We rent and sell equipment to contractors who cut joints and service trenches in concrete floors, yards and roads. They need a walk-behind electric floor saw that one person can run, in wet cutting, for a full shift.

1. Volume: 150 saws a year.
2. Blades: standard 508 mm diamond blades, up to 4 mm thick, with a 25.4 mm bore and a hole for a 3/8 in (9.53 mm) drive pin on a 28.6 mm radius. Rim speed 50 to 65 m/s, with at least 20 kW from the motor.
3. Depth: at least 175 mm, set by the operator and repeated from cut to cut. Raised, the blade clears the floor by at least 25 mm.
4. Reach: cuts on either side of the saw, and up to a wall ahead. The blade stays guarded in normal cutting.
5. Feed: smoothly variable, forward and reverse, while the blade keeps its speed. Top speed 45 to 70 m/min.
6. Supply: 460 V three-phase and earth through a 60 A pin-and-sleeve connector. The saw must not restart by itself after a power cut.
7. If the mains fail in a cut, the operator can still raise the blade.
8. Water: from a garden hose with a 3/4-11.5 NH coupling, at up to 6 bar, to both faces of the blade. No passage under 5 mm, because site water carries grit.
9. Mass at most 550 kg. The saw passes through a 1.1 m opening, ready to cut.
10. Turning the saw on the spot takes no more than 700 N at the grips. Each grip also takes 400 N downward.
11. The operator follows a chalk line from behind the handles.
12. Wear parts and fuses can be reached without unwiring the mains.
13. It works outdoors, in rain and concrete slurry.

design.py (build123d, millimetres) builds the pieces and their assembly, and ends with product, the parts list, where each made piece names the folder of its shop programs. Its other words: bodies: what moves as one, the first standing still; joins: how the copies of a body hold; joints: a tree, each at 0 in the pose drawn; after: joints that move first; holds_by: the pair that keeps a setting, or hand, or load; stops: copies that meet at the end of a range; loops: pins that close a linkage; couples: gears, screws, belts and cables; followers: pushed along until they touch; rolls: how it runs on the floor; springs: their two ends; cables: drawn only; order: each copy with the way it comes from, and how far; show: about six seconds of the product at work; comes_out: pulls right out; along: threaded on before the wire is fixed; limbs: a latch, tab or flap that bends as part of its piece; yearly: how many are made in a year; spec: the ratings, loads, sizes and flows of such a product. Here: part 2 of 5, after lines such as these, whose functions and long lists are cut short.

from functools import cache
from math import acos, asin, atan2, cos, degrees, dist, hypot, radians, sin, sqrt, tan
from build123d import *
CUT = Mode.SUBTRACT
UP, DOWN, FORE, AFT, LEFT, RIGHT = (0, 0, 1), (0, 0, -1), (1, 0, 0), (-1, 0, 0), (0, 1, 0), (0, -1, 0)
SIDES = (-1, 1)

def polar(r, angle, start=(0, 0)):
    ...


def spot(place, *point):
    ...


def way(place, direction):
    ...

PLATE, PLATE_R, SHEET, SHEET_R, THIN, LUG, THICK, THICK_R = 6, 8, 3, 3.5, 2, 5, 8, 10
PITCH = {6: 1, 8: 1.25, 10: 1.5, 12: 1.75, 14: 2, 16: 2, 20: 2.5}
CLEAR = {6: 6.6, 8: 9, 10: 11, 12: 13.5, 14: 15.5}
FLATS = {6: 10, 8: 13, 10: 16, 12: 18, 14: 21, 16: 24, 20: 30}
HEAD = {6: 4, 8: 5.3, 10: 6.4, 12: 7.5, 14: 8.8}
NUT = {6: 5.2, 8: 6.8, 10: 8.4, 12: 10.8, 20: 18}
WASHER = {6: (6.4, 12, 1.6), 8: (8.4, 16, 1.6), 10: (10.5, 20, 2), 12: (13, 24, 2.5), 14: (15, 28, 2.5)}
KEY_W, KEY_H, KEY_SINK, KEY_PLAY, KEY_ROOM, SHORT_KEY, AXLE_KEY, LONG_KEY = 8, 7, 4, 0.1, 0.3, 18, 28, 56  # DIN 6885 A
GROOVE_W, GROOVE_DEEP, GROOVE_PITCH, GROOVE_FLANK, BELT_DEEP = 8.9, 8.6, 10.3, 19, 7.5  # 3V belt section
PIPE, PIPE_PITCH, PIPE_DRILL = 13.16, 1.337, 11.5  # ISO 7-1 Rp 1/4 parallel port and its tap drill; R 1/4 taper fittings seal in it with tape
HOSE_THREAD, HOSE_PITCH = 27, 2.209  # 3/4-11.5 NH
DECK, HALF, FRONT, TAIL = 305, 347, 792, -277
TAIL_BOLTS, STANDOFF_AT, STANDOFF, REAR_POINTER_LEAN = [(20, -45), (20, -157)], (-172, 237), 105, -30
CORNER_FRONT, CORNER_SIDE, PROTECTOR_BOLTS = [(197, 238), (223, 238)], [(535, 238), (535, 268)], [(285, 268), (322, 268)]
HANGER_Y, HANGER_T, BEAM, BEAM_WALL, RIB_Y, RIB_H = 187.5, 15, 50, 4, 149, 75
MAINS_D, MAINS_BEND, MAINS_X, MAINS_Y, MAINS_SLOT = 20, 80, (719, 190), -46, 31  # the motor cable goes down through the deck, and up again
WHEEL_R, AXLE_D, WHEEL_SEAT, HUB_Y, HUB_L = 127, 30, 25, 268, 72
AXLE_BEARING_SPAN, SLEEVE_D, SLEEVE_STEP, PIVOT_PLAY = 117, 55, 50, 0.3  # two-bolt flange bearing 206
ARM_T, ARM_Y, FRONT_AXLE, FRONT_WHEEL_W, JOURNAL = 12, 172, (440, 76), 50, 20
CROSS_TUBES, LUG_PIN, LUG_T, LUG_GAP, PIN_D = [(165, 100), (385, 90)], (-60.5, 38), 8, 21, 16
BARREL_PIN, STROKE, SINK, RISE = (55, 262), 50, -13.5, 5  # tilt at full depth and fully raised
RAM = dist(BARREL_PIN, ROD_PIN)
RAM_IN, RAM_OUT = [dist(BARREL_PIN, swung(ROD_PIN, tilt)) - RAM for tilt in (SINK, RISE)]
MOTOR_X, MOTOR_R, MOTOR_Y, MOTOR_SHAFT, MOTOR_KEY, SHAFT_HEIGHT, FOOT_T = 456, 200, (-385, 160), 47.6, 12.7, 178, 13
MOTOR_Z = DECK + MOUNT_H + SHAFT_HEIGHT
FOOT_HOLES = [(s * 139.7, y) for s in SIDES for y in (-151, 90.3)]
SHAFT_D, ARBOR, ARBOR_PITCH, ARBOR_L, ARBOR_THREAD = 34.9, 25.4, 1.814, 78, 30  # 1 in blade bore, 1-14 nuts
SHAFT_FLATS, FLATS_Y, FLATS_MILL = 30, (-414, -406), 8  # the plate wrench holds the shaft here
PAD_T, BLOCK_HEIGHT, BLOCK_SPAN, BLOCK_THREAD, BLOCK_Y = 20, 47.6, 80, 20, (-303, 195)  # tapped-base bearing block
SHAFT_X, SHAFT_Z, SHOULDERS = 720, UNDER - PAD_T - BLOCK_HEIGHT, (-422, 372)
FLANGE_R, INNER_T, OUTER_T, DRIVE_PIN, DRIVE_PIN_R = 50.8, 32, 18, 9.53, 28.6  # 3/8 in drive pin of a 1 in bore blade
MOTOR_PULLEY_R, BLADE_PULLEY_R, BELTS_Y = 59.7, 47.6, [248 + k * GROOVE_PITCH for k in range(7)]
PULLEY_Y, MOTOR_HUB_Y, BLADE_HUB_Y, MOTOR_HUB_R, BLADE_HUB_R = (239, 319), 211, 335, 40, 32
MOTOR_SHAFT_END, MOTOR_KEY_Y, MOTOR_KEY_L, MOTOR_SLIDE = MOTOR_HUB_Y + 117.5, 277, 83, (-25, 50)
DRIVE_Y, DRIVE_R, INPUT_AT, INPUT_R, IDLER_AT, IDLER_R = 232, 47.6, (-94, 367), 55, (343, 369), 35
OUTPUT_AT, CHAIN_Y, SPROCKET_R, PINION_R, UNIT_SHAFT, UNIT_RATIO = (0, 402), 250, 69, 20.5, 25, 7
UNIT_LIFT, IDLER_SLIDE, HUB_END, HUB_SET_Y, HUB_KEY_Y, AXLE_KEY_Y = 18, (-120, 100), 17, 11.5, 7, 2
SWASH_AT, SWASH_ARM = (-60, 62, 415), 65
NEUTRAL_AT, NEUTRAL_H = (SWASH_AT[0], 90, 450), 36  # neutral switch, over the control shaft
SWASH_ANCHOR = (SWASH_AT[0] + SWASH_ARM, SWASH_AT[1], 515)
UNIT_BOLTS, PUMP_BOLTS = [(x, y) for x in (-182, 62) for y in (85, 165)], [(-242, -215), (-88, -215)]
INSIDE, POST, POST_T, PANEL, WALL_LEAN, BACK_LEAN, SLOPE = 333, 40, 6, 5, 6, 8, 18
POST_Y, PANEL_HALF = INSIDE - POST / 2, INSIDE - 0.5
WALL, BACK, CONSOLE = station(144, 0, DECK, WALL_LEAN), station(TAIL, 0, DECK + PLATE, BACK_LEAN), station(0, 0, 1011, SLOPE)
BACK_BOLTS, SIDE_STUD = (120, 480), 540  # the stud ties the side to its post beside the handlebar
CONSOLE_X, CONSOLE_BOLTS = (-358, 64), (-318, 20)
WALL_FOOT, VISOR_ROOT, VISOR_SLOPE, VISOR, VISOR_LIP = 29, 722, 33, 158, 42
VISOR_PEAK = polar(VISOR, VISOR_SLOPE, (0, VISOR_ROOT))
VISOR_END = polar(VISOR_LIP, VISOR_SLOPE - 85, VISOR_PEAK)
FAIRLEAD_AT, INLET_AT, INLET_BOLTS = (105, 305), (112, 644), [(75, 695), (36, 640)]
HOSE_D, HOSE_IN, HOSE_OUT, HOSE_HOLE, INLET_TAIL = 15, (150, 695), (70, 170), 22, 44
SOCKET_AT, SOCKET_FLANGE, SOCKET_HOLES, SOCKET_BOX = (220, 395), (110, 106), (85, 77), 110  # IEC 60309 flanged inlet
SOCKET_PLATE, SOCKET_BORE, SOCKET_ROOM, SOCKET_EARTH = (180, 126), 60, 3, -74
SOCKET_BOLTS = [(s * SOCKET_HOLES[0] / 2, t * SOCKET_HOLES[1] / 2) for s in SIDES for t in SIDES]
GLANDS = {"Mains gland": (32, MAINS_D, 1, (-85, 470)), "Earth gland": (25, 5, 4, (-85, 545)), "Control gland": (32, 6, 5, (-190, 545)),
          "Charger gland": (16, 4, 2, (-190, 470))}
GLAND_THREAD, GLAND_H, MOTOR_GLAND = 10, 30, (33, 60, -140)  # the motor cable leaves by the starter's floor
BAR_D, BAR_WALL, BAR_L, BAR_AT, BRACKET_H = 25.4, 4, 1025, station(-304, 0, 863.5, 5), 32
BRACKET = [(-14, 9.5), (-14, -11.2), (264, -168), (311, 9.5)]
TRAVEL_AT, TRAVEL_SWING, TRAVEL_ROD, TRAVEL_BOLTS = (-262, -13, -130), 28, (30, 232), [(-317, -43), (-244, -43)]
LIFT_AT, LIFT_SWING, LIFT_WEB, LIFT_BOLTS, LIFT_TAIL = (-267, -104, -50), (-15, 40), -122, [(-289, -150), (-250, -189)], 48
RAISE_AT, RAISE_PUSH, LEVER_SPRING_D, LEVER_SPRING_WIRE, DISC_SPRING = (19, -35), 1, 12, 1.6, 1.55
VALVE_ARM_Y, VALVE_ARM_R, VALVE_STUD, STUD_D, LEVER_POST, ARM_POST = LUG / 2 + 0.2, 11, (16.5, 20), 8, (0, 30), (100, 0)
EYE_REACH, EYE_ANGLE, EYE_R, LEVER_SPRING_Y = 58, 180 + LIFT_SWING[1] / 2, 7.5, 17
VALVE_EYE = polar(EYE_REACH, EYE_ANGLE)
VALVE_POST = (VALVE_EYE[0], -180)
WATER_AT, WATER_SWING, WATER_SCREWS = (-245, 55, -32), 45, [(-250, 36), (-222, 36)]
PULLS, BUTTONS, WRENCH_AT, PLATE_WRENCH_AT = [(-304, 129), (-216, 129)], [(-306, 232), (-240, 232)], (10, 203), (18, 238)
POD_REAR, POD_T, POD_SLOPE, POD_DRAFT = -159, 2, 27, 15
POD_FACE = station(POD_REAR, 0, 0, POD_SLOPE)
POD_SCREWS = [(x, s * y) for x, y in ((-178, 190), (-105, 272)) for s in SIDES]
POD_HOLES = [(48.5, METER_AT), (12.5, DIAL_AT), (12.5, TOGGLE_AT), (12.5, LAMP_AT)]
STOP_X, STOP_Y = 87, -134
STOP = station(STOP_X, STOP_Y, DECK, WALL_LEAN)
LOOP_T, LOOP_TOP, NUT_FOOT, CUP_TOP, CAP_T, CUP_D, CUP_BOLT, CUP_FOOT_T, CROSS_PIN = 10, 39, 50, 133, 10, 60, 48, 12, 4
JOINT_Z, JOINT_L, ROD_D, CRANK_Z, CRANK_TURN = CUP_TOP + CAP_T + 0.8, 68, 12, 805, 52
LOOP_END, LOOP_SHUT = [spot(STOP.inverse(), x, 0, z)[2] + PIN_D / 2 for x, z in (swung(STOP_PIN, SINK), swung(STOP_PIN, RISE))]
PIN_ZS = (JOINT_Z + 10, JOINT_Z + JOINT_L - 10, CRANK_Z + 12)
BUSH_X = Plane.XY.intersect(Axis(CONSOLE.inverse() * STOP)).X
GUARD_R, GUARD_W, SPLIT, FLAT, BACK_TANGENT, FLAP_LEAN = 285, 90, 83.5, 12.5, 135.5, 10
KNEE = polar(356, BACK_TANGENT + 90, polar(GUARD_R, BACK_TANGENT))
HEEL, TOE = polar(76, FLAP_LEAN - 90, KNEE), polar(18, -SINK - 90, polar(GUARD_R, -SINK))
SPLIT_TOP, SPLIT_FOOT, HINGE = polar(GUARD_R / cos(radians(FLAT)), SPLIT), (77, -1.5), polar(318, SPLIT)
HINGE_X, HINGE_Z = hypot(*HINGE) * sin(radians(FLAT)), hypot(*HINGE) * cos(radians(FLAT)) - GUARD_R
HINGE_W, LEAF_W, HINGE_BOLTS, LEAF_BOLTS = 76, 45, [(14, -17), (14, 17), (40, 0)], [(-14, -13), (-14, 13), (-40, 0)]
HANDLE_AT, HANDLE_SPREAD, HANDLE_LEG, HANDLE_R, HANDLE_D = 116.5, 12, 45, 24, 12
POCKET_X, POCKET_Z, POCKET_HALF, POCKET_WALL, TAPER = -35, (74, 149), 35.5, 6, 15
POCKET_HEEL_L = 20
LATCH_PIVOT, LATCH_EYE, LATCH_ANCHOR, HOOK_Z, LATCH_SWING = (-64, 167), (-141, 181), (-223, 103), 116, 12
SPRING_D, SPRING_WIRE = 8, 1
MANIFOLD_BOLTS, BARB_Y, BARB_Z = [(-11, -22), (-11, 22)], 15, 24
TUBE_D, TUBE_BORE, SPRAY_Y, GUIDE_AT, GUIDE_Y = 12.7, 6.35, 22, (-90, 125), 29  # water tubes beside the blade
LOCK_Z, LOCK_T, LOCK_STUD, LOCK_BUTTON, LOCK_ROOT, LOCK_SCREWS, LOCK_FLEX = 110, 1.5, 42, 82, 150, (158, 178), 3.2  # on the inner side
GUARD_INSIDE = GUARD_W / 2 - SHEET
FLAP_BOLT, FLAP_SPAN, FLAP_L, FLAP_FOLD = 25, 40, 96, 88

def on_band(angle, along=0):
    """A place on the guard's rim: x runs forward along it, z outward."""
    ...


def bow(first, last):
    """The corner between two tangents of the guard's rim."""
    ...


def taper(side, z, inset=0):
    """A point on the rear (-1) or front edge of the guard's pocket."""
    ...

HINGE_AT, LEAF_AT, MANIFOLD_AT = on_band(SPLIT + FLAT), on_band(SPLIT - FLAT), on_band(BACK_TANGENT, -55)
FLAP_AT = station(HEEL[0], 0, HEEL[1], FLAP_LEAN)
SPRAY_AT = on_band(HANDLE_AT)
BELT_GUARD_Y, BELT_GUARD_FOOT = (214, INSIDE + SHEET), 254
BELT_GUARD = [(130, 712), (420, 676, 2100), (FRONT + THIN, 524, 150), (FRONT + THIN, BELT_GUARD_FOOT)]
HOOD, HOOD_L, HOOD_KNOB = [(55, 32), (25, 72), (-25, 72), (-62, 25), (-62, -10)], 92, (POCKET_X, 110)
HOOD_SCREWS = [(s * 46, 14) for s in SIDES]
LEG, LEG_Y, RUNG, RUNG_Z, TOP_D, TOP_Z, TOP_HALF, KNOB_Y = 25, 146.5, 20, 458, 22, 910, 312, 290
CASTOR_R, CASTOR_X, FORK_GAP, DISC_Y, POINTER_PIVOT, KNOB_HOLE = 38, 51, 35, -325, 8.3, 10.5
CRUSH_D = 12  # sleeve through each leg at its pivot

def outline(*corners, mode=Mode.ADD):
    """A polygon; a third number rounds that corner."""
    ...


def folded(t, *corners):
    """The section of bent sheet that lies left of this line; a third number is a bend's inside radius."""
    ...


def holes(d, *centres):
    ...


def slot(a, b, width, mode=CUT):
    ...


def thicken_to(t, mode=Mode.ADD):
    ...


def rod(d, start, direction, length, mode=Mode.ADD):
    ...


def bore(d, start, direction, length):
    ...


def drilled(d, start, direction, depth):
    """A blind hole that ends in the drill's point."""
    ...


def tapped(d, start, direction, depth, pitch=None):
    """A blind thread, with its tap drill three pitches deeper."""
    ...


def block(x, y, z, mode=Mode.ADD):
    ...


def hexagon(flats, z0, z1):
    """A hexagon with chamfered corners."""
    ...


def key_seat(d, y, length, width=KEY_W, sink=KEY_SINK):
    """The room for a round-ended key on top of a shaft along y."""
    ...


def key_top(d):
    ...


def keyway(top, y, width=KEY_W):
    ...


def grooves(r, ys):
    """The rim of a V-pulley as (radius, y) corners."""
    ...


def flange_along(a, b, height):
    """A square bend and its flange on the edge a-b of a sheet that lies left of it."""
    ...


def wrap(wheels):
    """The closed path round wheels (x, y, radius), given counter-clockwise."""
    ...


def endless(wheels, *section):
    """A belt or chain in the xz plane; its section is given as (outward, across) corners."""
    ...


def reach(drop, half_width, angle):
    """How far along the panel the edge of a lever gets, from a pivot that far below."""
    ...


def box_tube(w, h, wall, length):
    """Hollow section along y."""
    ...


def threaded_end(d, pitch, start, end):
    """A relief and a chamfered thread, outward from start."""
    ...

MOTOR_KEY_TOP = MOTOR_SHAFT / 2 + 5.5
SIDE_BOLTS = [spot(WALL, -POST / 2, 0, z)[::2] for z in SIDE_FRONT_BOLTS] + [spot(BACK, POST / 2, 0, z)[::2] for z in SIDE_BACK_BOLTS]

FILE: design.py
def gusset(bolts):
    root, peak, end = [polar(SHEET / cos(radians(half)), angle, corner) for corner, half, angle in (
        ((0, VISOR_ROOT), 45 - VISOR_SLOPE / 2, VISOR_SLOPE / 2 - 45), (VISOR_PEAK, 42.5, VISOR_SLOPE - 132.5), (VISOR_END, 0, VISOR_SLOPE - 175))]
    with BuildPart() as p:
        with BuildSketch(Plane.XZ):
            outline((SHEET, 555), (SHEET + 8, 560), end, (*peak, SHEET_R + 1), (*root, SHEET_R + 1))
            if bolts:
                holes(CLEAR[6], *bolts)
        thicken_to(SHEET)
    return p.part


def make_gusset():
    return gusset(INLET_BOLTS)


def make_plain_gusset():
    return gusset([])


def make_lip_strap():
    with BuildPart() as p:
        block((SHEET + SHEET_R, VISOR_LIP), (44, 88), (0, THIN))
    return p.part

def make_inlet_bracket():
    with BuildPart() as p:
        with BuildSketch(Plane.XZ):
            add(Face(wrap([(*INLET_AT, 24), *[(*at, 11) for at in INLET_BOLTS]])))
            holes(CLEAR[6], *INLET_BOLTS)
            holes(HOSE_THREAD + 0.5, INLET_AT)
        thicken_to(SHEET)
    return p.part


def make_inlet_plate():  # keeps the power inlet on the tower frame, so that the rear cover comes off free of leads
    with BuildPart() as p:
        with BuildSketch(Plane.YZ):
            RectangleRounded(*SOCKET_PLATE, PLATE)
            holes(SOCKET_BORE, (0, 0))
            holes(CLEAR[6], *SOCKET_BOLTS)
        extrude(amount=-PLATE)
    return p.part


def make_rear_cover():
    own = BACK.inverse() * CONSOLE
    end = spot(own, CONSOLE_X[0] - 1, 0, SHEET - PANEL)[::2]
    corner = (-SHEET, end[1] - (end[0] + SHEET) * tan(radians(SLOPE - BACK_LEAN)))
    with BuildPart() as p:
        with BuildSketch(Plane.XZ):
            folded(SHEET, end, (*corner, SHEET_R), (-SHEET, 10))
        thicken_to(2 * PANEL_HALF)
        with BuildSketch(Plane.YZ):
            with Locations(*[(s * POST_Y, z) for s in SIDES for z in BACK_BOLTS]):
                Circle(7 / 2)
            with Locations(SOCKET_AT):
                RectangleRounded(*[size + 2 * SOCKET_ROOM for size in SOCKET_FLANGE], SOCKET_ROOM)
            for z in range(60, 200, 24):
                slot((-150, z), (150, z), 8, Mode.ADD)
        extrude(amount=-SHEET, mode=CUT)
    return p.part


def pod_plan(grow, rear):
    outline((rear, -263 - grow), (-52 + 0.78 * grow, -263 - grow, 45 + grow), (15 + 1.03 * grow, 0, 500 + grow), (-52 + 0.78 * grow, 263 + grow, 45 + grow),
            (rear, 263 + grow))


def make_control_panel():
    with BuildPart() as p:
        with BuildSketch():
            with Locations((sum(CONSOLE_X) / 2, 0)):
                Rectangle(CONSOLE_X[1] - CONSOLE_X[0], 2 * PANEL_HALF)
            holes(CLEAR[8], *[(x, s * POST_Y) for x in CONSOLE_BOLTS for s in SIDES], *TRAVEL_BOLTS, *LIFT_BOLTS)
            holes(CLEAR[6], *WATER_SCREWS, *POD_SCREWS)
            holes(12.5, *PULLS)
            holes(22.5, *BUTTONS)
            holes(20.5, (BUSH_X, STOP_Y))
            # the slots' ends stop the levers
            (x, y, z), half = TRAVEL_AT, reach(-TRAVEL_AT[2], 5, TRAVEL_SWING) - 6
            slot((x - half, y), (x + half, y), 12)
            for (x, y, z), width, (back, forth) in ((LIFT_AT, 25, LIFT_SWING), (WATER_AT, 18, (-WATER_SWING, WATER_SWING))):
                corner = sqrt(5 ** 2 - (LUG / 2) ** 2)
                slot((x - reach(-z, width / 2, -back) + corner, y), (x + reach(-z, width / 2, forth) - corner, y), 10)
            with Locations(WRENCH_AT, PLATE_WRENCH_AT):
                RectangleRounded(27, 8, 1, mode=CUT)
            with BuildSketch(mode=CUT):
                pod_plan(0.7, POD_REAR - 11)
        extrude(amount=-PANEL)
    return p.part


def pod_body(wall):
    """The pod's hump, less this wall; the sheet thins over the ridge."""
    with BuildPart() as p:
        with BuildSketch(Plane.XY.offset(-PANEL - POD_T)):
            pod_plan(POD_T * tan(radians(POD_DRAFT)) - wall / cos(radians(POD_DRAFT)), POD_REAR - 60)
        extrude(amount=95, taper=POD_DRAFT)
        split(bisect_by=Plane(POD_FACE).offset(-wall), keep=Keep.BOTTOM)
        fillet([e for e in p.faces().sort_by_distance(spot(POD_FACE, 80, 0, 0))[0].edges() if e.center().Z > 0], 9 - 1.35 * wall)
    return p.part


def make_instrument_pod():
    with BuildPart() as p:
        with BuildSketch(Plane.XY.offset(-PANEL)):
            outline((POD_REAR - 28, -282), (-40, -282), (-40, 282), (POD_REAR - 28, 282))
            pod_plan(8, POD_REAR)
        extrude(amount=-POD_T)
        add(pod_body(0))
        add(pod_body(POD_T), mode=CUT)
        for x, y in POD_SCREWS:
            bore(CLEAR[6], (x, y, -PANEL), DOWN, POD_T)
        for d, at in POD_HOLES:
            bore(d, spot(POD_FACE, *at, 0), way(POD_FACE, DOWN), POD_T)
    return p.part


DIAL_R, TICKS = 42, [(30 + k * 18.75, 30 if k % 2 == 0 else 34) for k in range(17)]


def make_depth_dial():
    with BuildPart() as p:
        with BuildSketch():
            Circle(DIAL_R)
            holes(12.5, (0, 0))
        extrude(amount=1)
        with BuildSketch(Plane.XY.offset(1)):
            for angle, start in TICKS:
                slot(polar(start, angle + 180), polar(DIAL_R - 3, angle + 180), 0.15, Mode.ADD)
        extrude(amount=-0.3, mode=CUT)
    return p.part


def handle_bracket(side):
    with BuildPart() as p:
        with BuildSketch():
            outline(*BRACKET)
        extrude(amount=SHEET)
        add([flange_along(*edge, BRACKET_H) for edge in (BRACKET[1:3], BRACKET[3:] + BRACKET[:1])])
        bore(12.5, (0, 0, 0), UP, SHEET)
        if side < 0:
            mirror(about=Plane.XY, mode=Mode.REPLACE)
    return p.part


def make_right_handle_bracket():
    return handle_bracket(-1)


def make_left_handle_bracket():
    return handle_bracket(1)


def make_handle_comb():
    """Its notches take the bar's front end at three heights."""
    w = BRACKET_H - SHEET
    with BuildPart() as p:
        with BuildSketch():
            outline((0, -4), (w, -4), (w, -160), (0, -160))
            for k in range(3):
                slot((-5, -55 * k), (12, -55 * k), 27.6)
        thicken_to(SHEET)
    return p.part


def make_handlebar():
    with BuildPart() as p:
        rod(BAR_D, (0, 0, 0), AFT, BAR_L)
        bore(BAR_D - 2 * BAR_WALL, (0, 0, 0), AFT, BAR_L)
    return p.part


def make_plate_wrench():
    throat, jaw = (10, 50), SHAFT_FLATS + 0.4
    lower = polar(jaw, 225, throat)
    with BuildPart() as p:
        with BuildSketch(Plane.XZ):
            outline((-13, 0), (-13, -170, 8), (13, -170, 8), (13, 0), (32, 0, 3), (32, 55, 3), (2, 78, 3), polar(25, 135, throat), (*throat, 2), (*lower, 2),
                    polar(24, 135, lower), (-34, 30, 3), (-26, 0, 3))
        thicken_to(PLATE)
    return p.part


# Controls

TRAVEL_WEB, GRIP_THREAD = TRAVEL_AT[1] - PLATE / 2 - SHEET, 34
CABLE_ANCHOR = (TRAVEL_AT[0] + SWASH_ARM, TRAVEL_WEB + 16, -230)


def make_travel_bracket():
    y = TRAVEL_WEB
    with BuildPart() as p:
        with BuildSketch(Plane.YZ.offset(TRAVEL_BOLTS[0][0] - 15)):
            folded(SHEET, (y + 30, CABLE_ANCHOR[2]), (y, CABLE_ANCHOR[2], SHEET_R), (y, -PANEL, SHEET_R), (y - 40, -PANEL))
        extrude(amount=CABLE_ANCHOR[0] - TRAVEL_BOLTS[0][0] + 23)
        for x, v in TRAVEL_BOLTS:
            bore(CLEAR[8], (x, v, -PANEL), DOWN, SHEET)
        bore(10.3, (TRAVEL_AT[0], y, TRAVEL_AT[2]), RIGHT, SHEET)
        bore(7, CABLE_ANCHOR, DOWN, SHEET)
    return p.part


def make_travel_arm():
    foot = TRAVEL_ROD[0]
    with BuildPart() as p:
        with BuildSketch(Plane.XZ):
            outline((-27, -30, 25), (SWASH_ARM + 11, -11, 9), (SWASH_ARM + 11, 11, 9), (20, 26, 10), (14, foot + 22), (5.1, foot + 22), (5.1, foot),
                    (-5.1, foot), (-5.1, foot + 22), (-14, foot + 22), (-27, 15, 20))
            holes(10.3, (0, 0))
            holes(CLEAR[6], (SWASH_ARM, 0))
        thicken_to(PLATE)
    return p.part


def make_travel_rod():
    with BuildPart() as p:
        rod(10, (0, 0, TRAVEL_ROD[0]), UP, TRAVEL_ROD[1] - TRAVEL_ROD[0])
        chamfer(p.edges().sort_by(Axis.Z)[-1], 1)
    return p.part


def make_friction_washer():
    with BuildPart() as p:
        with BuildSketch(Plane.XZ):
            Circle(25)
            holes(10.5, (0, 0))
        thicken_to(SHEET)
    return p.part


def make_valve_bracket():
    x, _, z = LIFT_AT
    with BuildPart() as p:
        with BuildSketch(Plane.YZ.offset(x - 68)):
            folded(SHEET, (LIFT_WEB, z + VALVE_POST[1] - 14), (LIFT_WEB, -PANEL, SHEET_R), (LIFT_WEB - 83, -PANEL))
        extrude(amount=102)
        for u, v in LIFT_BOLTS:
            bore(CLEAR[8], (u, v, -PANEL), DOWN, SHEET)
        bore(16.5, (x, LIFT_WEB, z), RIGHT, SHEET)
        bore(12.5, (x + RAISE_AT[0], LIFT_WEB, z + RAISE_AT[1]), RIGHT, SHEET)
        bore(CLEAR[6], (x + VALVE_POST[0], LIFT_WEB, z + VALVE_POST[1]), RIGHT, SHEET)
    return p.part


LIFT_KINK, LIFT_TIP, STEM_D, STEM_SQUARE = 95, 68, 10, 7

def make_lift_lever():
    kink = 12.5 * tan(radians(SLOPE / 2))
    tip = polar(LIFT_TIP, 90 - SLOPE, (0, LIFT_KINK))
    with BuildPart() as p:
        with BuildSketch(Plane.XZ):
            outline((-12.5, -LIFT_TAIL, 4), (12.5, -LIFT_TAIL, 4), (12.5, LIFT_KINK - kink), polar(12.5, -SLOPE, tip), polar(12.5, 180 - SLOPE, tip),
                    (-12.5, LIFT_KINK + kink))
            holes(STEM_D + PIVOT_PLAY, (0, 0))
            holes(CLEAR[6], LEVER_POST)
        thicken_to(LUG)
    return p.part


def make_neutral_arm():
    with BuildPart() as p:
        with BuildSketch(Plane.XZ):
            add(Face(wrap([(*VALVE_EYE, EYE_R), (0, 0, VALVE_ARM_R), (*VALVE_STUD, 9)])))
            holes(STEM_D + PIVOT_PLAY, (0, 0))
            holes(5, VALVE_EYE)
        extrude(amount=LUG)
    return p.part


def make_valve_arm():
    with BuildPart() as p:
        with BuildSketch(Plane.XZ):
            slot((0, 0), ARM_POST, 2 * VALVE_ARM_R, Mode.ADD)
            Rectangle(STEM_SQUARE + 0.2, STEM_SQUARE + 0.2, mode=CUT)
            holes(CLEAR[6], ARM_POST)
        extrude(amount=-LUG)
    return p.part


def spring(d, wire, length):
    with BuildPart() as p:
        rod(d, (0, 0, 0), UP, length)
        bore(d - 2 * wire, (0, 0, 0), UP, length)
    return p.part


SHANK_R = 3  # the springs' posts are M6 bolts
LEVER_SPRING_L, VALVE_SPRING_L = dist(LEVER_POST, ARM_POST) - 2 * SHANK_R, dist(VALVE_EYE, VALVE_POST) - EYE_R - SHANK_R
LATCH_SPRING_L = dist(LATCH_EYE, LATCH_ANCHOR) - SHANK_R


def make_lever_spring():  # hooked over a post at each end
    return spring(LEVER_SPRING_D, LEVER_SPRING_WIRE, LEVER_SPRING_L)


def make_valve_spring():  # hooked round the rim of the neutral arm's eye, and over a post
    return spring(LEVER_SPRING_D, LEVER_SPRING_WIRE, VALVE_SPRING_L)


# Depth stop

def make_cup_foot():
    with BuildPart() as p:
        with BuildSketch():
            outline((-40, -22, 20), (0, -CUP_BOLT - 28, 15), (40, -22, 20), (40, 22, 20), (0, CUP_BOLT + 28, 15), (-40, 22, 20))
            holes(CUP_D - 2 * BEAM_WALL, (0, 0))
            holes(CLEAR[12], *[(0, s * CUP_BOLT) for s in SIDES])
        extrude(amount=CUP_FOOT_T)
    return p.part


def make_cup_tube():
    with BuildPart() as p:
        rod(CUP_D, (0, 0, 0), UP, CUP_TOP)
        bore(CUP_D - 2 * BEAM_WALL, (0, 0, 0), UP, CUP_TOP)
        split(bisect_by=Plane(STOP.inverse() * Pos(0, 0, DECK + CUP_FOOT_T)))
    return p.part


def make_cup_cap():
    with BuildPart() as p:
        with BuildSketch():
            Circle(CUP_D / 2 + 6)
            holes(20 + PIVOT_PLAY, (0, 0))
        extrude(amount=CAP_T)
    return p.part


DEPTH_NUT = [(15, NUT_FOOT), (16, NUT_FOOT + 1), (16, CUP_TOP - 3), (10, CUP_TOP - 3), (10, JOINT_Z), (ROD_D / 2, JOINT_Z), (ROD_D / 2, JOINT_Z + 19),
             (ROD_D / 2 - 1, JOINT_Z + 20)]
DEPTH_THREAD = 55
DEPTH_SCREW = [(12.5, LOOP_TOP), (12.5, NUT_FOOT), *threaded_end(20, PITCH[20], NUT_FOOT, NUT_FOOT + DEPTH_THREAD)]


def make_depth_nut():
    with BuildPart() as p:
        with BuildSketch(Plane.XZ):
            outline((0, NUT_FOOT), *DEPTH_NUT, (0, DEPTH_NUT[-1][1]))
        revolve(axis=Axis.Z)
        tapped(20, (0, 0, NUT_FOOT), UP, DEPTH_THREAD + 5)
        bore(CROSS_PIN, (0, ROD_D / 2, PIN_ZS[0]), RIGHT, ROD_D)
    return p.part


def make_depth_screw():
    with BuildPart() as p:
        with BuildSketch(Plane.XZ):
            outline((0, LOOP_TOP), *DEPTH_SCREW, (0, DEPTH_SCREW[-1][1]))
        revolve(axis=Axis.Z)
    return p.part


def make_depth_loop():
    foot = LOOP_SHUT - PIN_D - 6
    with BuildPart() as p:
        with BuildSketch(Plane.XZ):
            outline((-23, foot - 11, 12), (22, foot - 11, 12), (22, LOOP_END + 25, 20), (12.5, LOOP_END + 55), (12.5, LOOP_TOP), (-12.5, LOOP_TOP),
                    (-12.5, LOOP_END + 55), (-23, LOOP_END + 25, 20))
            outline((-12.5, foot, 5), (11, foot, 5), (11, LOOP_END, 5), (-12.5, LOOP_END, 5), mode=CUT)
        thicken_to(LOOP_T)
    return p.part


ROD_Z = (JOINT_Z + JOINT_L - 20, CRANK_Z + 24)


def make_crank_rod():
    with BuildPart() as p:
        rod(ROD_D, (0, 0, ROD_Z[0]), UP, ROD_Z[1] - ROD_Z[0])
        for z in PIN_ZS[1:]:
            bore(CROSS_PIN, (0, ROD_D / 2, z), RIGHT, ROD_D)
    return p.part


# Blade guard

def make_rear_guard_side():
    with BuildPart() as p:
        with BuildSketch(Plane.XZ):
            outline(HEEL, SPLIT_FOOT, SPLIT_TOP, (*bow(SPLIT + FLAT, BACK_TANGENT), GUARD_R), (*KNEE, SHEET + SHEET_R))
            slot((-5, -6), (1, -36), 100)
            slot((29, 160), (28, 168), 14)
            holes(5, (23, 187), (32, 188))
            holes(CLEAR[6], LATCH_PIVOT, LATCH_ANCHOR)
        thicken_to(SHEET)
    return p.part


def make_front_guard_side():
    with BuildPart() as p:
        with BuildSketch(Plane.XZ):
            outline(SPLIT_FOOT, TOE, (*bow(-SINK, SPLIT - FLAT), GUARD_R), SPLIT_TOP)
        thicken_to(SHEET)
    return p.part


def make_locking_guard_side():
    with BuildPart() as p:
        add(make_front_guard_side())
        for d, x in ((15, LOCK_BUTTON), *[(CLEAR[6], x) for x in LOCK_SCREWS]):
            bore(d, (x, SHEET, LOCK_Z), RIGHT, 2 * SHEET)
    return p.part


def make_lock_strip():  # its bent tip rides over a stud in the rear half, and its eye drops on; the button pushes it off
    knee = (LOCK_STUD - 15, GUARD_INSIDE)
    with BuildPart() as p:
        with BuildSketch(Plane.XY.offset(LOCK_Z)):
            folded(LOCK_T, (LOCK_SCREWS[1] + 12, GUARD_INSIDE), (*knee, 4 * LOCK_T), polar(16, 210, knee))
        thicken_to(24)
        for d, x in ((10.5, LOCK_STUD), *[(CLEAR[6], x) for x in (LOCK_BUTTON, *LOCK_SCREWS)]):
            bore(d, (x, GUARD_INSIDE, LOCK_Z), RIGHT, LOCK_T)
    return p.part


def make_rear_guard_band():
    with BuildPart() as p:
        with BuildSketch(Plane.XZ):
            folded(SHEET, polar(2, SPLIT + FLAT + 90, SPLIT_TOP), (*bow(SPLIT + FLAT, BACK_TANGENT), GUARD_R - SHEET), (*KNEE, SHEET_R), HEEL)
        thicken_to(GUARD_W - 2 * SHEET)
        for d, place, centres in ((CLEAR[8], HINGE_AT, HINGE_BOLTS), (CLEAR[6], MANIFOLD_AT, MANIFOLD_BOLTS),
                                  (18, SPRAY_AT, [(0, s * SPRAY_Y) for s in SIDES])):
            for centre in centres:
                bore(d, spot(place, *centre, 0), way(place, DOWN), 2 * SHEET)
        for s in SIDES:
            bore(CLEAR[6], spot(FLAP_AT, 0, s * FLAP_SPAN / 2, FLAP_BOLT), way(FLAP_AT, FORE), SHEET)
    return p.part


def make_front_guard_band():
    with BuildPart() as p:
        with BuildSketch(Plane.XZ):
            folded(SHEET, TOE, (*bow(-SINK, SPLIT - FLAT), GUARD_R - SHEET), polar(2, SPLIT - FLAT - 90, SPLIT_TOP))
        thicken_to(GUARD_W - 2 * SHEET)
        for centre in LEAF_BOLTS:
            bore(CLEAR[8], spot(LEAF_AT, *centre, 0), way(LEAF_AT, DOWN), SHEET)
    return p.part


def make_pocket_rim():  # pocket of two flat plates
    (foot, top), w, short = POCKET_Z, POCKET_WALL, HOOK_Z + 10
    with BuildPart() as p:
        with BuildSketch(Plane.XZ):
            outline(taper(1, foot), (*taper(1, top), 3), (*taper(-1, top), 3), taper(-1, short), taper(-1, short, w), (*taper(-1, top - w, w), 2),
                    (*taper(1, top - w, w), 2), taper(1, foot, w))
        thicken_to(PLATE)
    return p.part


def make_pocket_heel():  # square bar, the rim's rear edge below the latch, which keeps the guard from tipping
    with BuildPart() as p:
        Box(PLATE, PLATE, POCKET_HEEL_L)
    return p.part


def make_pocket_plate():
    foot, top = POCKET_Z
    with BuildPart() as p:
        with BuildSketch(Plane.XZ):
            outline(taper(-1, foot), taper(1, foot), (*taper(1, top), 3), (*taper(-1, top), 3))
        thicken_to(SHEET)
    return p.part


def make_knob_plate():
    with BuildPart() as p:
        add(make_pocket_plate())
        bore(CLEAR[10], (HOOD_KNOB[0], SHEET, HOOD_KNOB[1]), RIGHT, 2 * SHEET)
    return p.part


def make_latch():
    x, z = LATCH_PIVOT
    with BuildPart() as p:
        with BuildSketch(Plane.XZ):
            outline((-184, 251, 6), (-112, 108, 15), (-90, HOOK_Z - 18, 4), (x - 1, HOOK_Z - 4), (x - 1, HOOK_Z), taper(-1, HOOK_Z), taper(-1, z - 12),
                    (x + 14, z - 12, 9), (x + 12, z + 6, 9), (-174, 261, 6))
            holes(9.3, LATCH_PIVOT)
            holes(4, LATCH_EYE)
        thicken_to(SHEET)
    return p.part


LATCH_BUSH, LATCH_BUSH_BORE = [(8, 0), (8, 1), (4.5, 1), (4.5, 1 + SHEET + 0.4)], 6.3


def make_latch_bush():
    with BuildPart() as p:
        with BuildSketch():
            outline((LATCH_BUSH_BORE / 2, 0), *LATCH_BUSH, (LATCH_BUSH_BORE / 2, LATCH_BUSH[-1][1]))
        revolve(axis=Axis.Y)
    return p.part


def make_latch_spring():
    return spring(SPRING_D, SPRING_WIRE, LATCH_SPRING_L)


def make_hinge_bracket():
    y = HINGE_W / 2
    with BuildPart() as p:
        with BuildSketch(Plane.YZ):
            folded(SHEET, (-y, 50), (-y, 0, SHEET_R), (y, 0, SHEET_R), (y, 50))
        extrude(amount=100)
        with BuildSketch(Plane.XZ):
            outline((0, 0), (58, 0), (58, 9), (HINGE_X + 13, HINGE_Z - 12, 10), (HINGE_X + 13, HINGE_Z + 16, 12), (0, 16))
            holes(10.3, (HINGE_X, HINGE_Z))
        thicken_to(HINGE_W, Mode.INTERSECT)
        for x, y in HINGE_BOLTS:
            bore(CLEAR[8], (x, y, 0), UP, SHEET)
    return p.part


LEAF = [(0, 0), (0, 10), (-HINGE_X - 12, HINGE_Z + 18, 12), (-HINGE_X - 12, HINGE_Z - 7, 10), (-56, 0)]
HINGE_HOLE, LEAF_THREADS = 10.2, (22, 22, 14)


def make_hinge_leaf():
    with BuildPart() as p:
        with BuildSketch(Plane.XZ):
            outline(*LEAF)
            holes(HINGE_HOLE, (-HINGE_X, HINGE_Z))
        thicken_to(LEAF_W)
        for (x, y), depth in zip(LEAF_BOLTS, LEAF_THREADS):
            bore(8 - PITCH[8], (x, y, 0), UP, 40)
            bore(8, (x, y, 0), UP, depth)
    return p.part


HANDLE_PATH = [polar(GUARD_R + rise, HANDLE_AT + s * HANDLE_SPREAD) for s, rise in ((-1, 0), (-1, HANDLE_LEG), (1, HANDLE_LEG), (1, 0))]


def make_guard_handle():
    with BuildPart() as p:
        with BuildLine(Plane.XZ) as path:
            FilletPolyline(*HANDLE_PATH, radius=HANDLE_R)
        with BuildSketch(Plane(on_band(HANDLE_AT - HANDLE_SPREAD))):
            Circle(HANDLE_D / 2)
        sweep(path=path.wire())
    return p.part


PORT_DEEP, PORT_THREAD, MANIFOLD_THREAD = 25, 11, 13


def make_manifold():
    with BuildPart() as p:
        block((-20, 20), (-30, 30), (0, 40))
        bore(PIPE, (0, 0, 40), DOWN, PORT_THREAD)
        bore(PIPE_DRILL, (0, 0, 40), DOWN, 40 - BARB_Z)
        for s in SIDES:
            bore(PIPE, (20, s * BARB_Y, BARB_Z), AFT, PORT_THREAD)
            drilled(PIPE_DRILL, (20, s * BARB_Y, BARB_Z), AFT, PORT_DEEP)
        bore(PIPE, (0, 30, BARB_Z), RIGHT, PORT_THREAD)
        drilled(PIPE_DRILL, (0, 30, BARB_Z), RIGHT, 30 + BARB_Y + 3)
        for x, y in MANIFOLD_BOLTS:
            tapped(6, (x, y, 0), UP, MANIFOLD_THREAD)
    return p.part


def make_tube_guide():  # keeps a water tube off the blade
    with BuildPart() as p:
        with BuildSketch():
            outline((-12, GUARD_INSIDE), (-12, GUIDE_Y - 11, 9), (12, GUIDE_Y - 11, 9), (12, GUARD_INSIDE))
            holes(TUBE_D + 0.3, (0, GUIDE_Y))
        extrude(amount=SHEET)
    return p.part


def make_splash_flap():
    with BuildPart() as p:
        with BuildSketch(Plane.YZ):
            with Locations((0, (FLAP_BOLT + 18 - FLAP_L) / 2)):
                RectangleRounded(GUARD_W - 4, FLAP_BOLT + 18 + FLAP_L, 6)
            holes(CLEAR[6], *[(s * FLAP_SPAN / 2, FLAP_BOLT) for s in SIDES])
        extrude(amount=-SHEET)
        with Locations(Plane((0, 0, -FLAP_L / 2 - 2), x_dir=LEFT, z_dir=FORE)):
            with GridLocations(10, 10, 8, 9):
                Cone(2.5, 1.5, 6, align=(Align.CENTER, Align.CENTER, Align.MIN))
    return p.part


def make_flap_clamp():
    with BuildPart() as p:
        with BuildSketch(Plane.YZ):
            RectangleRounded(66, 28, 4)
            holes(CLEAR[6], *[(s * FLAP_SPAN / 2, 0) for s in SIDES])
        extrude(amount=-SHEET)
    return p.part


# Belt guard and shaft guard

def make_belt_guard_band():
    with BuildPart() as p:
        with BuildSketch(Plane.XZ):
            folded(THIN, *BELT_GUARD[::-1])
        extrude(amount=BELT_GUARD_Y[1] - BELT_GUARD_Y[0])
        with BuildSketch(Plane.YZ.offset(FRONT)):
            for y, z in PROTECTOR_BOLTS:
                slot((y - BELT_GUARD_Y[1], z - 30), (y - BELT_GUARD_Y[1], z + 42), CLEAR[10], Mode.ADD)
        extrude(amount=THIN, mode=CUT)
    return p.part


def make_belt_guard_side():
    low, high = SIDE_BOLTS[:2]
    with BuildPart() as p:
        with BuildSketch(Plane.XZ):
            outline(BELT_GUARD[0], *[(x, z, r + THIN) for x, z, r in BELT_GUARD[1:3]], (FRONT + THIN, DECK + 2), (low[0] - 14, DECK + 2),
                    (high[0] - 22, BELT_GUARD[0][1] + 4, 8))
            holes(CLEAR[10], low, high)
        thicken_to(THIN)
    return p.part


def make_hood_back():  # has a pocket on each face: for the other arbor, hood and knob change faces
    with BuildPart() as p:
        with BuildSketch(Plane.XZ):
            outline((56, -10, 5), (61, 30), taper(1, POCKET_Z[0] + 4, -6), taper(1, POCKET_Z[1] + 6, -6), taper(-1, POCKET_Z[1] + 6, -6),
                    taper(-1, POCKET_Z[0], -6), (-68, -10, 5))
            slot((0, -30), (0, 0), 44)
            holes(CLEAR[10], HOOD_KNOB)
            holes(6, *HOOD_SCREWS)
        thicken_to(PLATE)
    return p.part


def make_hood_foot():
    with BuildPart() as p:
        with BuildSketch(Plane.XZ):
            outline(HOOD[0], *[(*c, SHEET + SHEET_R) for c in HOOD[1:-1]], HOOD[-1], (HOOD[0][0], HOOD[-1][1], 5))
            slot((0, -30), (0, 0), 44)
            holes(CLEAR[6], *HOOD_SCREWS)
        thicken_to(SHEET)
    return p.part


def make_hood():
    with BuildPart() as p:
        with BuildSketch(Plane.XZ):
            folded(SHEET, HOOD[0], *[(*c, SHEET_R) for c in HOOD[1:-1]], HOOD[-1])
        extrude(amount=-HOOD_L)
    return p.part


def make_hood_end():
    with BuildPart() as p:
        with BuildSketch(Plane.XZ):
            outline(HOOD[0], *[(*c, SHEET + SHEET_R) for c in HOOD[1:-1]], HOOD[-1], (40, -10, 5))
            slot((0, -30), (0, 0), 30)
        thicken_to(SHEET)
    return p.part


# Pointers

LEG_TAIL, COPE = 15, 4


def make_pointer_leg():
    with BuildPart() as p:
        with Locations(Pos(0, 0, (TOP_Z - COPE - LEG_TAIL) / 2) * Rot(90, 0, 0)):
            add(box_tube(LEG, LEG, THIN, TOP_Z - COPE + LEG_TAIL))
        for d, z in ((CRUSH_D, 0), (TOP_D, TOP_Z), (CLEAR[8], RUNG_Z)):
            bore(d, (0, -LEG / 2, z), LEFT, LEG)
    return p.part


def make_pointer_rung():
    with BuildPart() as p:
        add(box_tube(RUNG, RUNG, THIN, 2 * LEG_Y - LEG))
    return p.part


def make_pointer_tube():
    with BuildPart() as p:
        rod(TOP_D, (0, -TOP_HALF, 0), LEFT, 2 * TOP_HALF)
        bore(TOP_D - 2 * THIN, (0, -TOP_HALF, 0), LEFT, 2 * TOP_HALF)
        for s in SIDES:
            bore(KNOB_HOLE, (0, s * KNOB_Y, 0), AFT, TOP_D)
    return p.part


def make_rope_tab():
    with BuildPart() as p:
        with BuildSketch(Plane.XZ):
            slot((0, -11), (0, 11), 17, Mode.ADD)
            holes(8, (0, 0))
        thicken_to(THICK)
    return p.part


def make_castor_fork():
    with BuildPart() as p:
        with BuildSketch(Plane.XZ):
            outline((4, -11), (CASTOR_X + 13, -11, 10), (CASTOR_X + 13, 11, 10), (4, 11))
            holes(TOP_D, (0, 0))
            holes(10.3, (CASTOR_X, 0))
        thicken_to(SHEET)
    return p.part


POINTER_ROD_D, POINTER_ROD_L, DISC_THREAD = 17, 623, 14  # reaches under both knobs
DISC, DISC_RECESS = [(26, 0), (35, 2.5), (35, 3.5), (26, 6)], [(23, 6), (21, 4), (4.25, 4), (4.25, 0)]


def make_pointer_rod():
    with BuildPart() as p:
        rod(POINTER_ROD_D, (0, 0, 0), LEFT, POINTER_ROD_L)
        tapped(8, (0, 0, 0), LEFT, DISC_THREAD)
    return p.part


def make_pointer_disc():
    with BuildPart() as p:
        with BuildSketch():
            outline(*DISC, *DISC_RECESS)
        revolve(axis=Axis.Y)
    return p.part


STANDOFF_FLATS, STANDOFF_THREAD, STUD = 24, 20, 28
SHORT_STANDOFF = STANDOFF + sum(SHOULDERS)  # on the left, where the blade runs nearer the frame


def standoff(length):
    with BuildPart() as p:
        with BuildSketch(Plane.XZ):
            RegularPolygon(STANDOFF_FLATS / 2, 6, major_radius=False, rotation=30)
        extrude(amount=-length)
        with BuildSketch():
            outline((0, length), *threaded_end(12, PITCH[12], length, length + STUD), (0, length + STUD))
        revolve(axis=Axis.Y)
        tapped(12, (0, 0, 0), LEFT, STANDOFF_THREAD)
    return p.part


def make_standoff():
    return standoff(STANDOFF)


def make_short_standoff():
    return standoff(SHORT_STANDOFF)


def make_rear_pointer():
    with BuildPart() as p:
        with BuildSketch(Plane.XZ):
            outline((-16, 18, 15), (-16, -240), (0, -266, 2), (16, -240), (16, 18, 15))
            slot((0, 0), (0, -105), 12.5)
        thicken_to(PLATE)
    return p.part

@cache
def make_bolt(d, length):
    with BuildPart() as p:
        add(hexagon(FLATS[d], 0, HEAD[d]))
        rod(d, (0, 0, 0), DOWN, length)
    return p.part

@cache
def make_nut(d, height=None, flats=None):
    with BuildPart() as p:
        add(hexagon(flats or FLATS[d], 0, height or NUT[d]))
        bore(d, (0, 0, 0), UP, 40)
    return p.part


@cache
def make_locknut(d):
    with BuildPart() as p:
        add(make_nut(d))
        with Locations((0, 0, NUT[d])):
            Cone(0.47 * FLATS[d], 0.4 * FLATS[d], 0.3 * d, align=(Align.CENTER, Align.CENTER, Align.MIN))
        bore(d, (0, 0, 0), UP, 40)
    return p.part


@cache
def make_ring(inside, outside, height):
    with BuildPart() as p:
        rod(outside, (0, 0, 0), UP, height)
        bore(inside, (0, 0, 0), UP, height)
    return p.part


def make_washer(d):
    return make_ring(*WASHER[d])


@cache
def make_set_screw(d, length):
    with BuildPart() as p:
        rod(d, (0, 0, 0), DOWN, length)
        add(hexagon(d / 2, -0.4 * length, 1), mode=CUT)
    return p.part


def make_countersunk_screw(length):
    with BuildPart() as p:
        with BuildSketch(Plane.XZ):
            outline((0, 0), (8.96, 0), (4, -4.96), (4, -length), (0, -length))
        revolve(axis=Axis.Z)
        add(hexagon(5, -3, 1), mode=CUT)
    return p.part


def make_button_screw(length=16):
    with BuildPart() as p:
        with BuildSketch(Plane.XZ):
            outline((0, 3.3), (4.5, 3.3, 3), (5.25, 0), (3, 0), (3, -length), (0, -length))
        revolve(axis=Axis.Z)
        add(hexagon(4, 1.2, 4), mode=CUT)
    return p.part


@cache
def make_key(length, width=KEY_W, height=KEY_H):
    with BuildPart() as p:
        with BuildSketch():
            slot((0, (width - length) / 2), (0, (length - width) / 2), width, Mode.ADD)
        extrude(amount=height)
    return p.part


def make_clip():
    with BuildPart() as p:
        with BuildSketch():
            Circle(11.5)
            holes(12, (0, 0))
            with Locations((8, 0)):
                Rectangle(16, 10.2, mode=CUT)
        extrude(amount=1.3)
    return p.part


def turned(*profile, axis=Axis.Y):
    """A round part from (radius, place along the axis) corners."""
    with BuildPart() as p:
        with BuildSketch(Plane.XY if axis.direction.Y else Plane.XZ):
            outline(*profile)
        revolve(axis=axis)
    return p.part


def make_drive_pin():
    return turned((0, 0), (DRIVE_PIN / 2, 0), (DRIVE_PIN / 2, 31), (DRIVE_PIN / 2 - 0.8, 31.8), (0, 31.8))


def make_weld_stud(length):
    return turned((0, 0), (STUD_D / 2, 0), (STUD_D / 2, length), (0, length), axis=Axis.Z)


def make_dome_nut():
    with BuildPart() as p:
        add(hexagon(FLATS[6], 0, 4.8))
        add(turned((0, 0), (4.75, 0), (4.75, 12, 4.7), (0, 12), axis=Axis.Z))
        bore(6, (0, 0, 0), UP, 7.2)
    return p.part


def make_disc_spring():  # pressed to 60% of its travel
    return turned((14, 0), (14, 1.25), (5.1, DISC_SPRING), (5.1, DISC_SPRING - 1.25), axis=Axis.Z)


def make_gland(name):  # its seal has a hole for each cable
    d, cable = GLANDS[name][:2]
    with BuildPart() as p:
        add([hexagon(d + 4, 0, 8), hexagon(d + 4, 11, GLAND_H - 6)])
        rod(d, (0, 0, -GLAND_THREAD), UP, GLAND_THREAD + GLAND_H)
        for x, y in gland_holes(name):
            bore(cable, (x, y, GLAND_H), DOWN, GLAND_THREAD + GLAND_H)
    return p.part


def gland_holes(name):
    d, _, count, _ = GLANDS[name]
    return [polar(d / 5 * (count > 1), 360 * k / count) for k in range(count)]


def make_worm_clamp():
    r = HOSE_D / 2
    with BuildPart() as p:
        rod(HOSE_D + 1.4, (0, 0, -4), UP, 8)
        rod(7, (r + 3.6, -7, 0), LEFT, 16)
        bore(HOSE_D, (0, 0, -4), UP, 8)
    return p.part


# Bought units

def make_motor():
    (a, b), r, feet = MOTOR_Y, MOTOR_R, (-215, 120)
    with BuildPart() as p:
        with BuildSketch():
            with BuildLine():
                Polyline((143, b), (0, b), (0, a), (143, a))
                RadiusArc((143, a), (r, a + 38), -65)
                Line((r, a + 38), (r, b - 38))
                RadiusArc((r, b - 38), (143, b), -65)
            make_face()
        revolve(axis=Axis.Y)
        block((-r, r), (feet[0], b), (-r, -SHAFT_HEIGHT), CUT)
        for x, y in FOOT_HOLES:
            block((0.89 * x, 1.6 * x), (y - 14, y + 14), (FOOT_T - SHAFT_HEIGHT, -118), CUT)
        for s in SIDES:
            block((s * 80, s * 159), feet, (-SHAFT_HEIGHT, FOOT_T - SHAFT_HEIGHT))
        for x, y in FOOT_HOLES + [(x, -189) for x, _ in FOOT_HOLES[::2]]:
            bore(CLEAR[12], (x, y, -SHAFT_HEIGHT), UP, FOOT_T)
        block((150, 329), (-131, 41), (-108, 114))  # terminal box, with its gland below
        with Locations((MAINS_X[0] - MOTOR_X, MAINS_Y, -108)):
            add(hexagon(56, -14, 0))
            Cone(20, 27, 48, align=(Align.CENTER, Align.CENTER, Align.MAX))
        rod(100, (0, b, 0), LEFT, MOTOR_HUB_Y - b - 4)  # bearing boss
        bore(MOTOR_SHAFT + 0.1, (0, MOTOR_HUB_Y, 0), RIGHT, 450)
    return p.part


def make_motor_shaft():
    with BuildPart() as p:
        rod(MOTOR_SHAFT, (0, MOTOR_SHAFT_END, 0), RIGHT, MOTOR_SHAFT_END - MOTOR_HUB_Y + 449.8)
        add(key_seat(MOTOR_SHAFT, MOTOR_KEY_Y, MOTOR_KEY_L, MOTOR_KEY, MOTOR_SHAFT / 2 + MOTOR_KEY - MOTOR_KEY_TOP), mode=CUT)
    return p.part


def v_belt(wheels):
    top, root = GROOVE_W / 2, GROOVE_W / 2 - BELT_DEEP * tan(radians(GROOVE_FLANK))
    return endless(wheels, (0, -top), (0, top), (-BELT_DEEP, root), (-BELT_DEEP, -root))


def make_blade_belt():
    return v_belt([(MOTOR_X, MOTOR_Z, MOTOR_PULLEY_R), (SHAFT_X, SHAFT_Z, BLADE_PULLEY_R)])


def make_travel_belt():
    return v_belt([(*INPUT_AT, INPUT_R), (*IDLER_AT, IDLER_R), (MOTOR_X, MOTOR_Z, DRIVE_R)])


def make_chain():
    return endless([(0, WHEEL_R, SPROCKET_R), (*OUTPUT_AT, PINION_R)], (0, -7), (9, -7), (9, 7), (0, 7))


def keyed_wheel(shaft, rim, hub):
    """A finished-bore sprocket or pulley, with a set screw across its hub."""
    with BuildPart() as p:
        add(turned((shaft / 2 + 0.02, rim[0][1]), *rim, (hub, rim[-1][1]), (hub, HUB_END), (shaft / 2 + 0.02, HUB_END)))
        keyway(key_top(shaft), (rim[0][1], HUB_END))
        bore(6, (0, HUB_SET_Y, 0), FORE, hub)
    return p.part


def make_sprocket(shaft, r, back=0):  # drawn to the tooth roots
    hub, side = shaft / 2 + 7, 3.6
    return keyed_wheel(shaft, [(hub, -back), (hub, -side)] * bool(back) + [(r, -side), (r, side)], hub)


def make_input_pulley():
    return keyed_wheel(UNIT_SHAFT, [(INPUT_R, -7), *grooves(INPUT_R, [0]), (INPUT_R, 7)], UNIT_SHAFT / 2 + 7)


def make_idler():
    return turned((9.05, -8), (IDLER_R, -8), *grooves(IDLER_R, [0]), (IDLER_R, 8), (9.05, 8))


def make_idler_sleeve():
    return turned((5.1, -14), (12, -14), (12, -8.2), (9, -8.2), (9, 8.2), (12, 8.2), (12, 10), (5.1, 10))


UNIT_Y = (70, 205)


def make_transmission():
    foot = DECK + UNIT_LIFT
    with BuildPart() as p:
        block((-168, 48), UNIT_Y, (foot, 450))
        fillet(p.edges().filter_by(Axis.Y).group_by(Axis.Z)[-1], 40)
        block((-195, 75), UNIT_Y, (foot, foot + 8))
        x, y, z = SWASH_ANCHOR  # bracket for the control cable's conduit
        block((x - 12, x + 12), (UNIT_Y[0], UNIT_Y[0] + LUG), (400, z))
        block((x - 12, x + 12), (y - 12, UNIT_Y[0]), (z - LUG, z))
        bore(7, SWASH_ANCHOR, DOWN, LUG)
        for x, y in UNIT_BOLTS:
            bore(CLEAR[8], (x, y, foot), UP, 8)
        for x, z in (INPUT_AT, OUTPUT_AT):
            bore(UNIT_SHAFT + 0.1, (x, UNIT_Y[1], z), RIGHT, 60.2)
        bore(14.1, (SWASH_AT[0], UNIT_Y[0], SWASH_AT[2]), LEFT, 30.2)
    return p.part


def make_unit_shaft(y):
    with BuildPart() as p:
        rod(UNIT_SHAFT, (0, UNIT_Y[1] - 60, 0), LEFT, y + HUB_END + 62 - UNIT_Y[1])
        add(key_seat(UNIT_SHAFT, y + HUB_KEY_Y, SHORT_KEY), mode=CUT)
    return p.part


def make_swash_arm():
    with BuildPart() as p:
        with BuildSketch(Plane.XZ):
            slot((0, 0), (SWASH_ARM, 0), 22, Mode.ADD)
            holes(CLEAR[6], (SWASH_ARM, 0))
        thicken_to(LUG)
        rod(14, (0, 0, 0), LEFT, UNIT_Y[0] + 30 - SWASH_AT[1])
    return p.part


def make_neutral_switch():
    with BuildPart() as p:
        add(hexagon(22, 0, 12))
        rod(16, (0, 0, 12), UP, NEUTRAL_H - 12)
    return p.part


def make_flange_bearing():
    x = AXLE_BEARING_SPAN / 2
    with BuildPart() as p:
        with BuildSketch(Plane.XZ):
            outline((-x - 26, 0, 16), (0, -46, 40), (x + 26, 0, 16), (0, 46, 40))
            slot((-x, 0), (x, 0), 32, Mode.ADD)
            holes(16, (-x, 0), (x, 0))
        extrude(amount=-13)
        rod(72, (0, 0, 0), LEFT, 28)
        bore(44.1, (0, 0, 0), LEFT, 28)
    return p.part


def make_bearing_ring(shaft, ends):
    with BuildPart() as p:
        add(turned((shaft / 2 + 0.01, ends[0]), (shaft / 2 + 7, ends[0]), (shaft / 2 + 7, ends[1]), (shaft / 2 + 0.01, ends[1])))
        bore(6, (0, ends[1] - 5, 0), DOWN, shaft)
    return p.part


def make_bearing_block():
    with BuildPart() as p:
        with BuildSketch(Plane.XZ):
            outline((-55, BLOCK_HEIGHT), (-55, 10), (-46, -47, 44), (46, -47, 44), (55, 10), (55, BLOCK_HEIGHT))
            holes(SHAFT_D + 14.1, (0, 0))
        thicken_to(30)
        block((-55, 55), (-24, 24), (BLOCK_HEIGHT - 13, BLOCK_HEIGHT))
        for s in SIDES:
            bore(14, (s * BLOCK_SPAN / 2, 0, BLOCK_HEIGHT), DOWN, BLOCK_THREAD)
    return p.part


def make_rear_wheel():
    r = WHEEL_SEAT / 2 + 0.03
    with BuildPart() as p:
        add(turned((r, 1), (r + 1, 0), (36, 0), (36, 32), (88, 32), (94, 3), (101, 3), (101, 79), (96, 79), (93, 60), (88, 42), (46, 42), (42, 54), (36, 62),
                   (r, 62)))
        with Locations(Rot(-90, 0, 0)):
            add(hexagon(41, 60, HUB_L))
        bore(2 * r, (0, 0, 0), LEFT, HUB_L)
        keyway(key_top(WHEEL_SEAT), (0, HUB_L))
    return p.part


def make_rear_tyre():
    return turned((101, 3), (WHEEL_R, 3, 4), (WHEEL_R, 79, 4), (101, 79))


def make_front_wheel():
    r, w = JOURNAL / 2 + 0.05, FRONT_WHEEL_W
    return turned((r, 0.3), (26, 0.3), (26, 18), (54, 18), (56, 2), (60, 2), (60, w - 2), (56, w - 2), (54, w - 18), (26, w - 18), (26, w + 0.5), (r, w + 0.5))


def make_front_tyre():
    return turned((60, 2), (FRONT_AXLE[1], 2, 4), (FRONT_AXLE[1], FRONT_WHEEL_W - 2, 4), (60, FRONT_WHEEL_W - 2))


def eye(x):
    rod(34, (x, -10, 0), LEFT, 20)
    bore(PIN_D + 0.1, (x, -10, 0), LEFT, 20)


PISTON_X = 145


def make_ram_barrel():
    with BuildPart() as p:
        rod(60, (45, 0, 0), FORE, 170)
        block((10, 45), (-10, 10), (-12, 12))
        eye(0)
        bore(50, (PISTON_X + RAM_OUT - STROKE, 0, 0), FORE, 20 + STROKE)
        bore(25.1, (PISTON_X, 0, 0), FORE, 100)
    return p.part


def make_ram_rod():
    with BuildPart() as p:
        rod(49.9, (PISTON_X, 0, 0), FORE, 20)
        rod(25, (PISTON_X, 0, 0), FORE, RAM - PISTON_X - 35)
        rod(19, (PISTON_X, 0, 0), FORE, RAM - PISTON_X - 10)
        eye(RAM)
    return p.part


def make_pump():
    (a, y), (b, _) = PUMP_BOLTS
    with BuildPart() as p:
        block((a + 15, b - 15), (y - 62, y + 62), (DECK, DECK + 180))
        fillet(p.edges().filter_by(Axis.Z), 15)
        block((a - 12, b + 12), (y - 25, y + 25), (DECK, DECK + 8))
        block((a + 25, b - 25), (y - 52, y + 52), (DECK + 180, DECK + 225))
        rod(90, ((a + b) / 2, y, DECK + 225), UP, 130)
        for x, _ in PUMP_BOLTS:
            bore(CLEAR[8], (x, y, DECK), UP, 8)
        for s in SIDES:
            rod(8, ((a + b) / 2 + s * 22, y, DECK + 355), UP, 12)
    return p.part
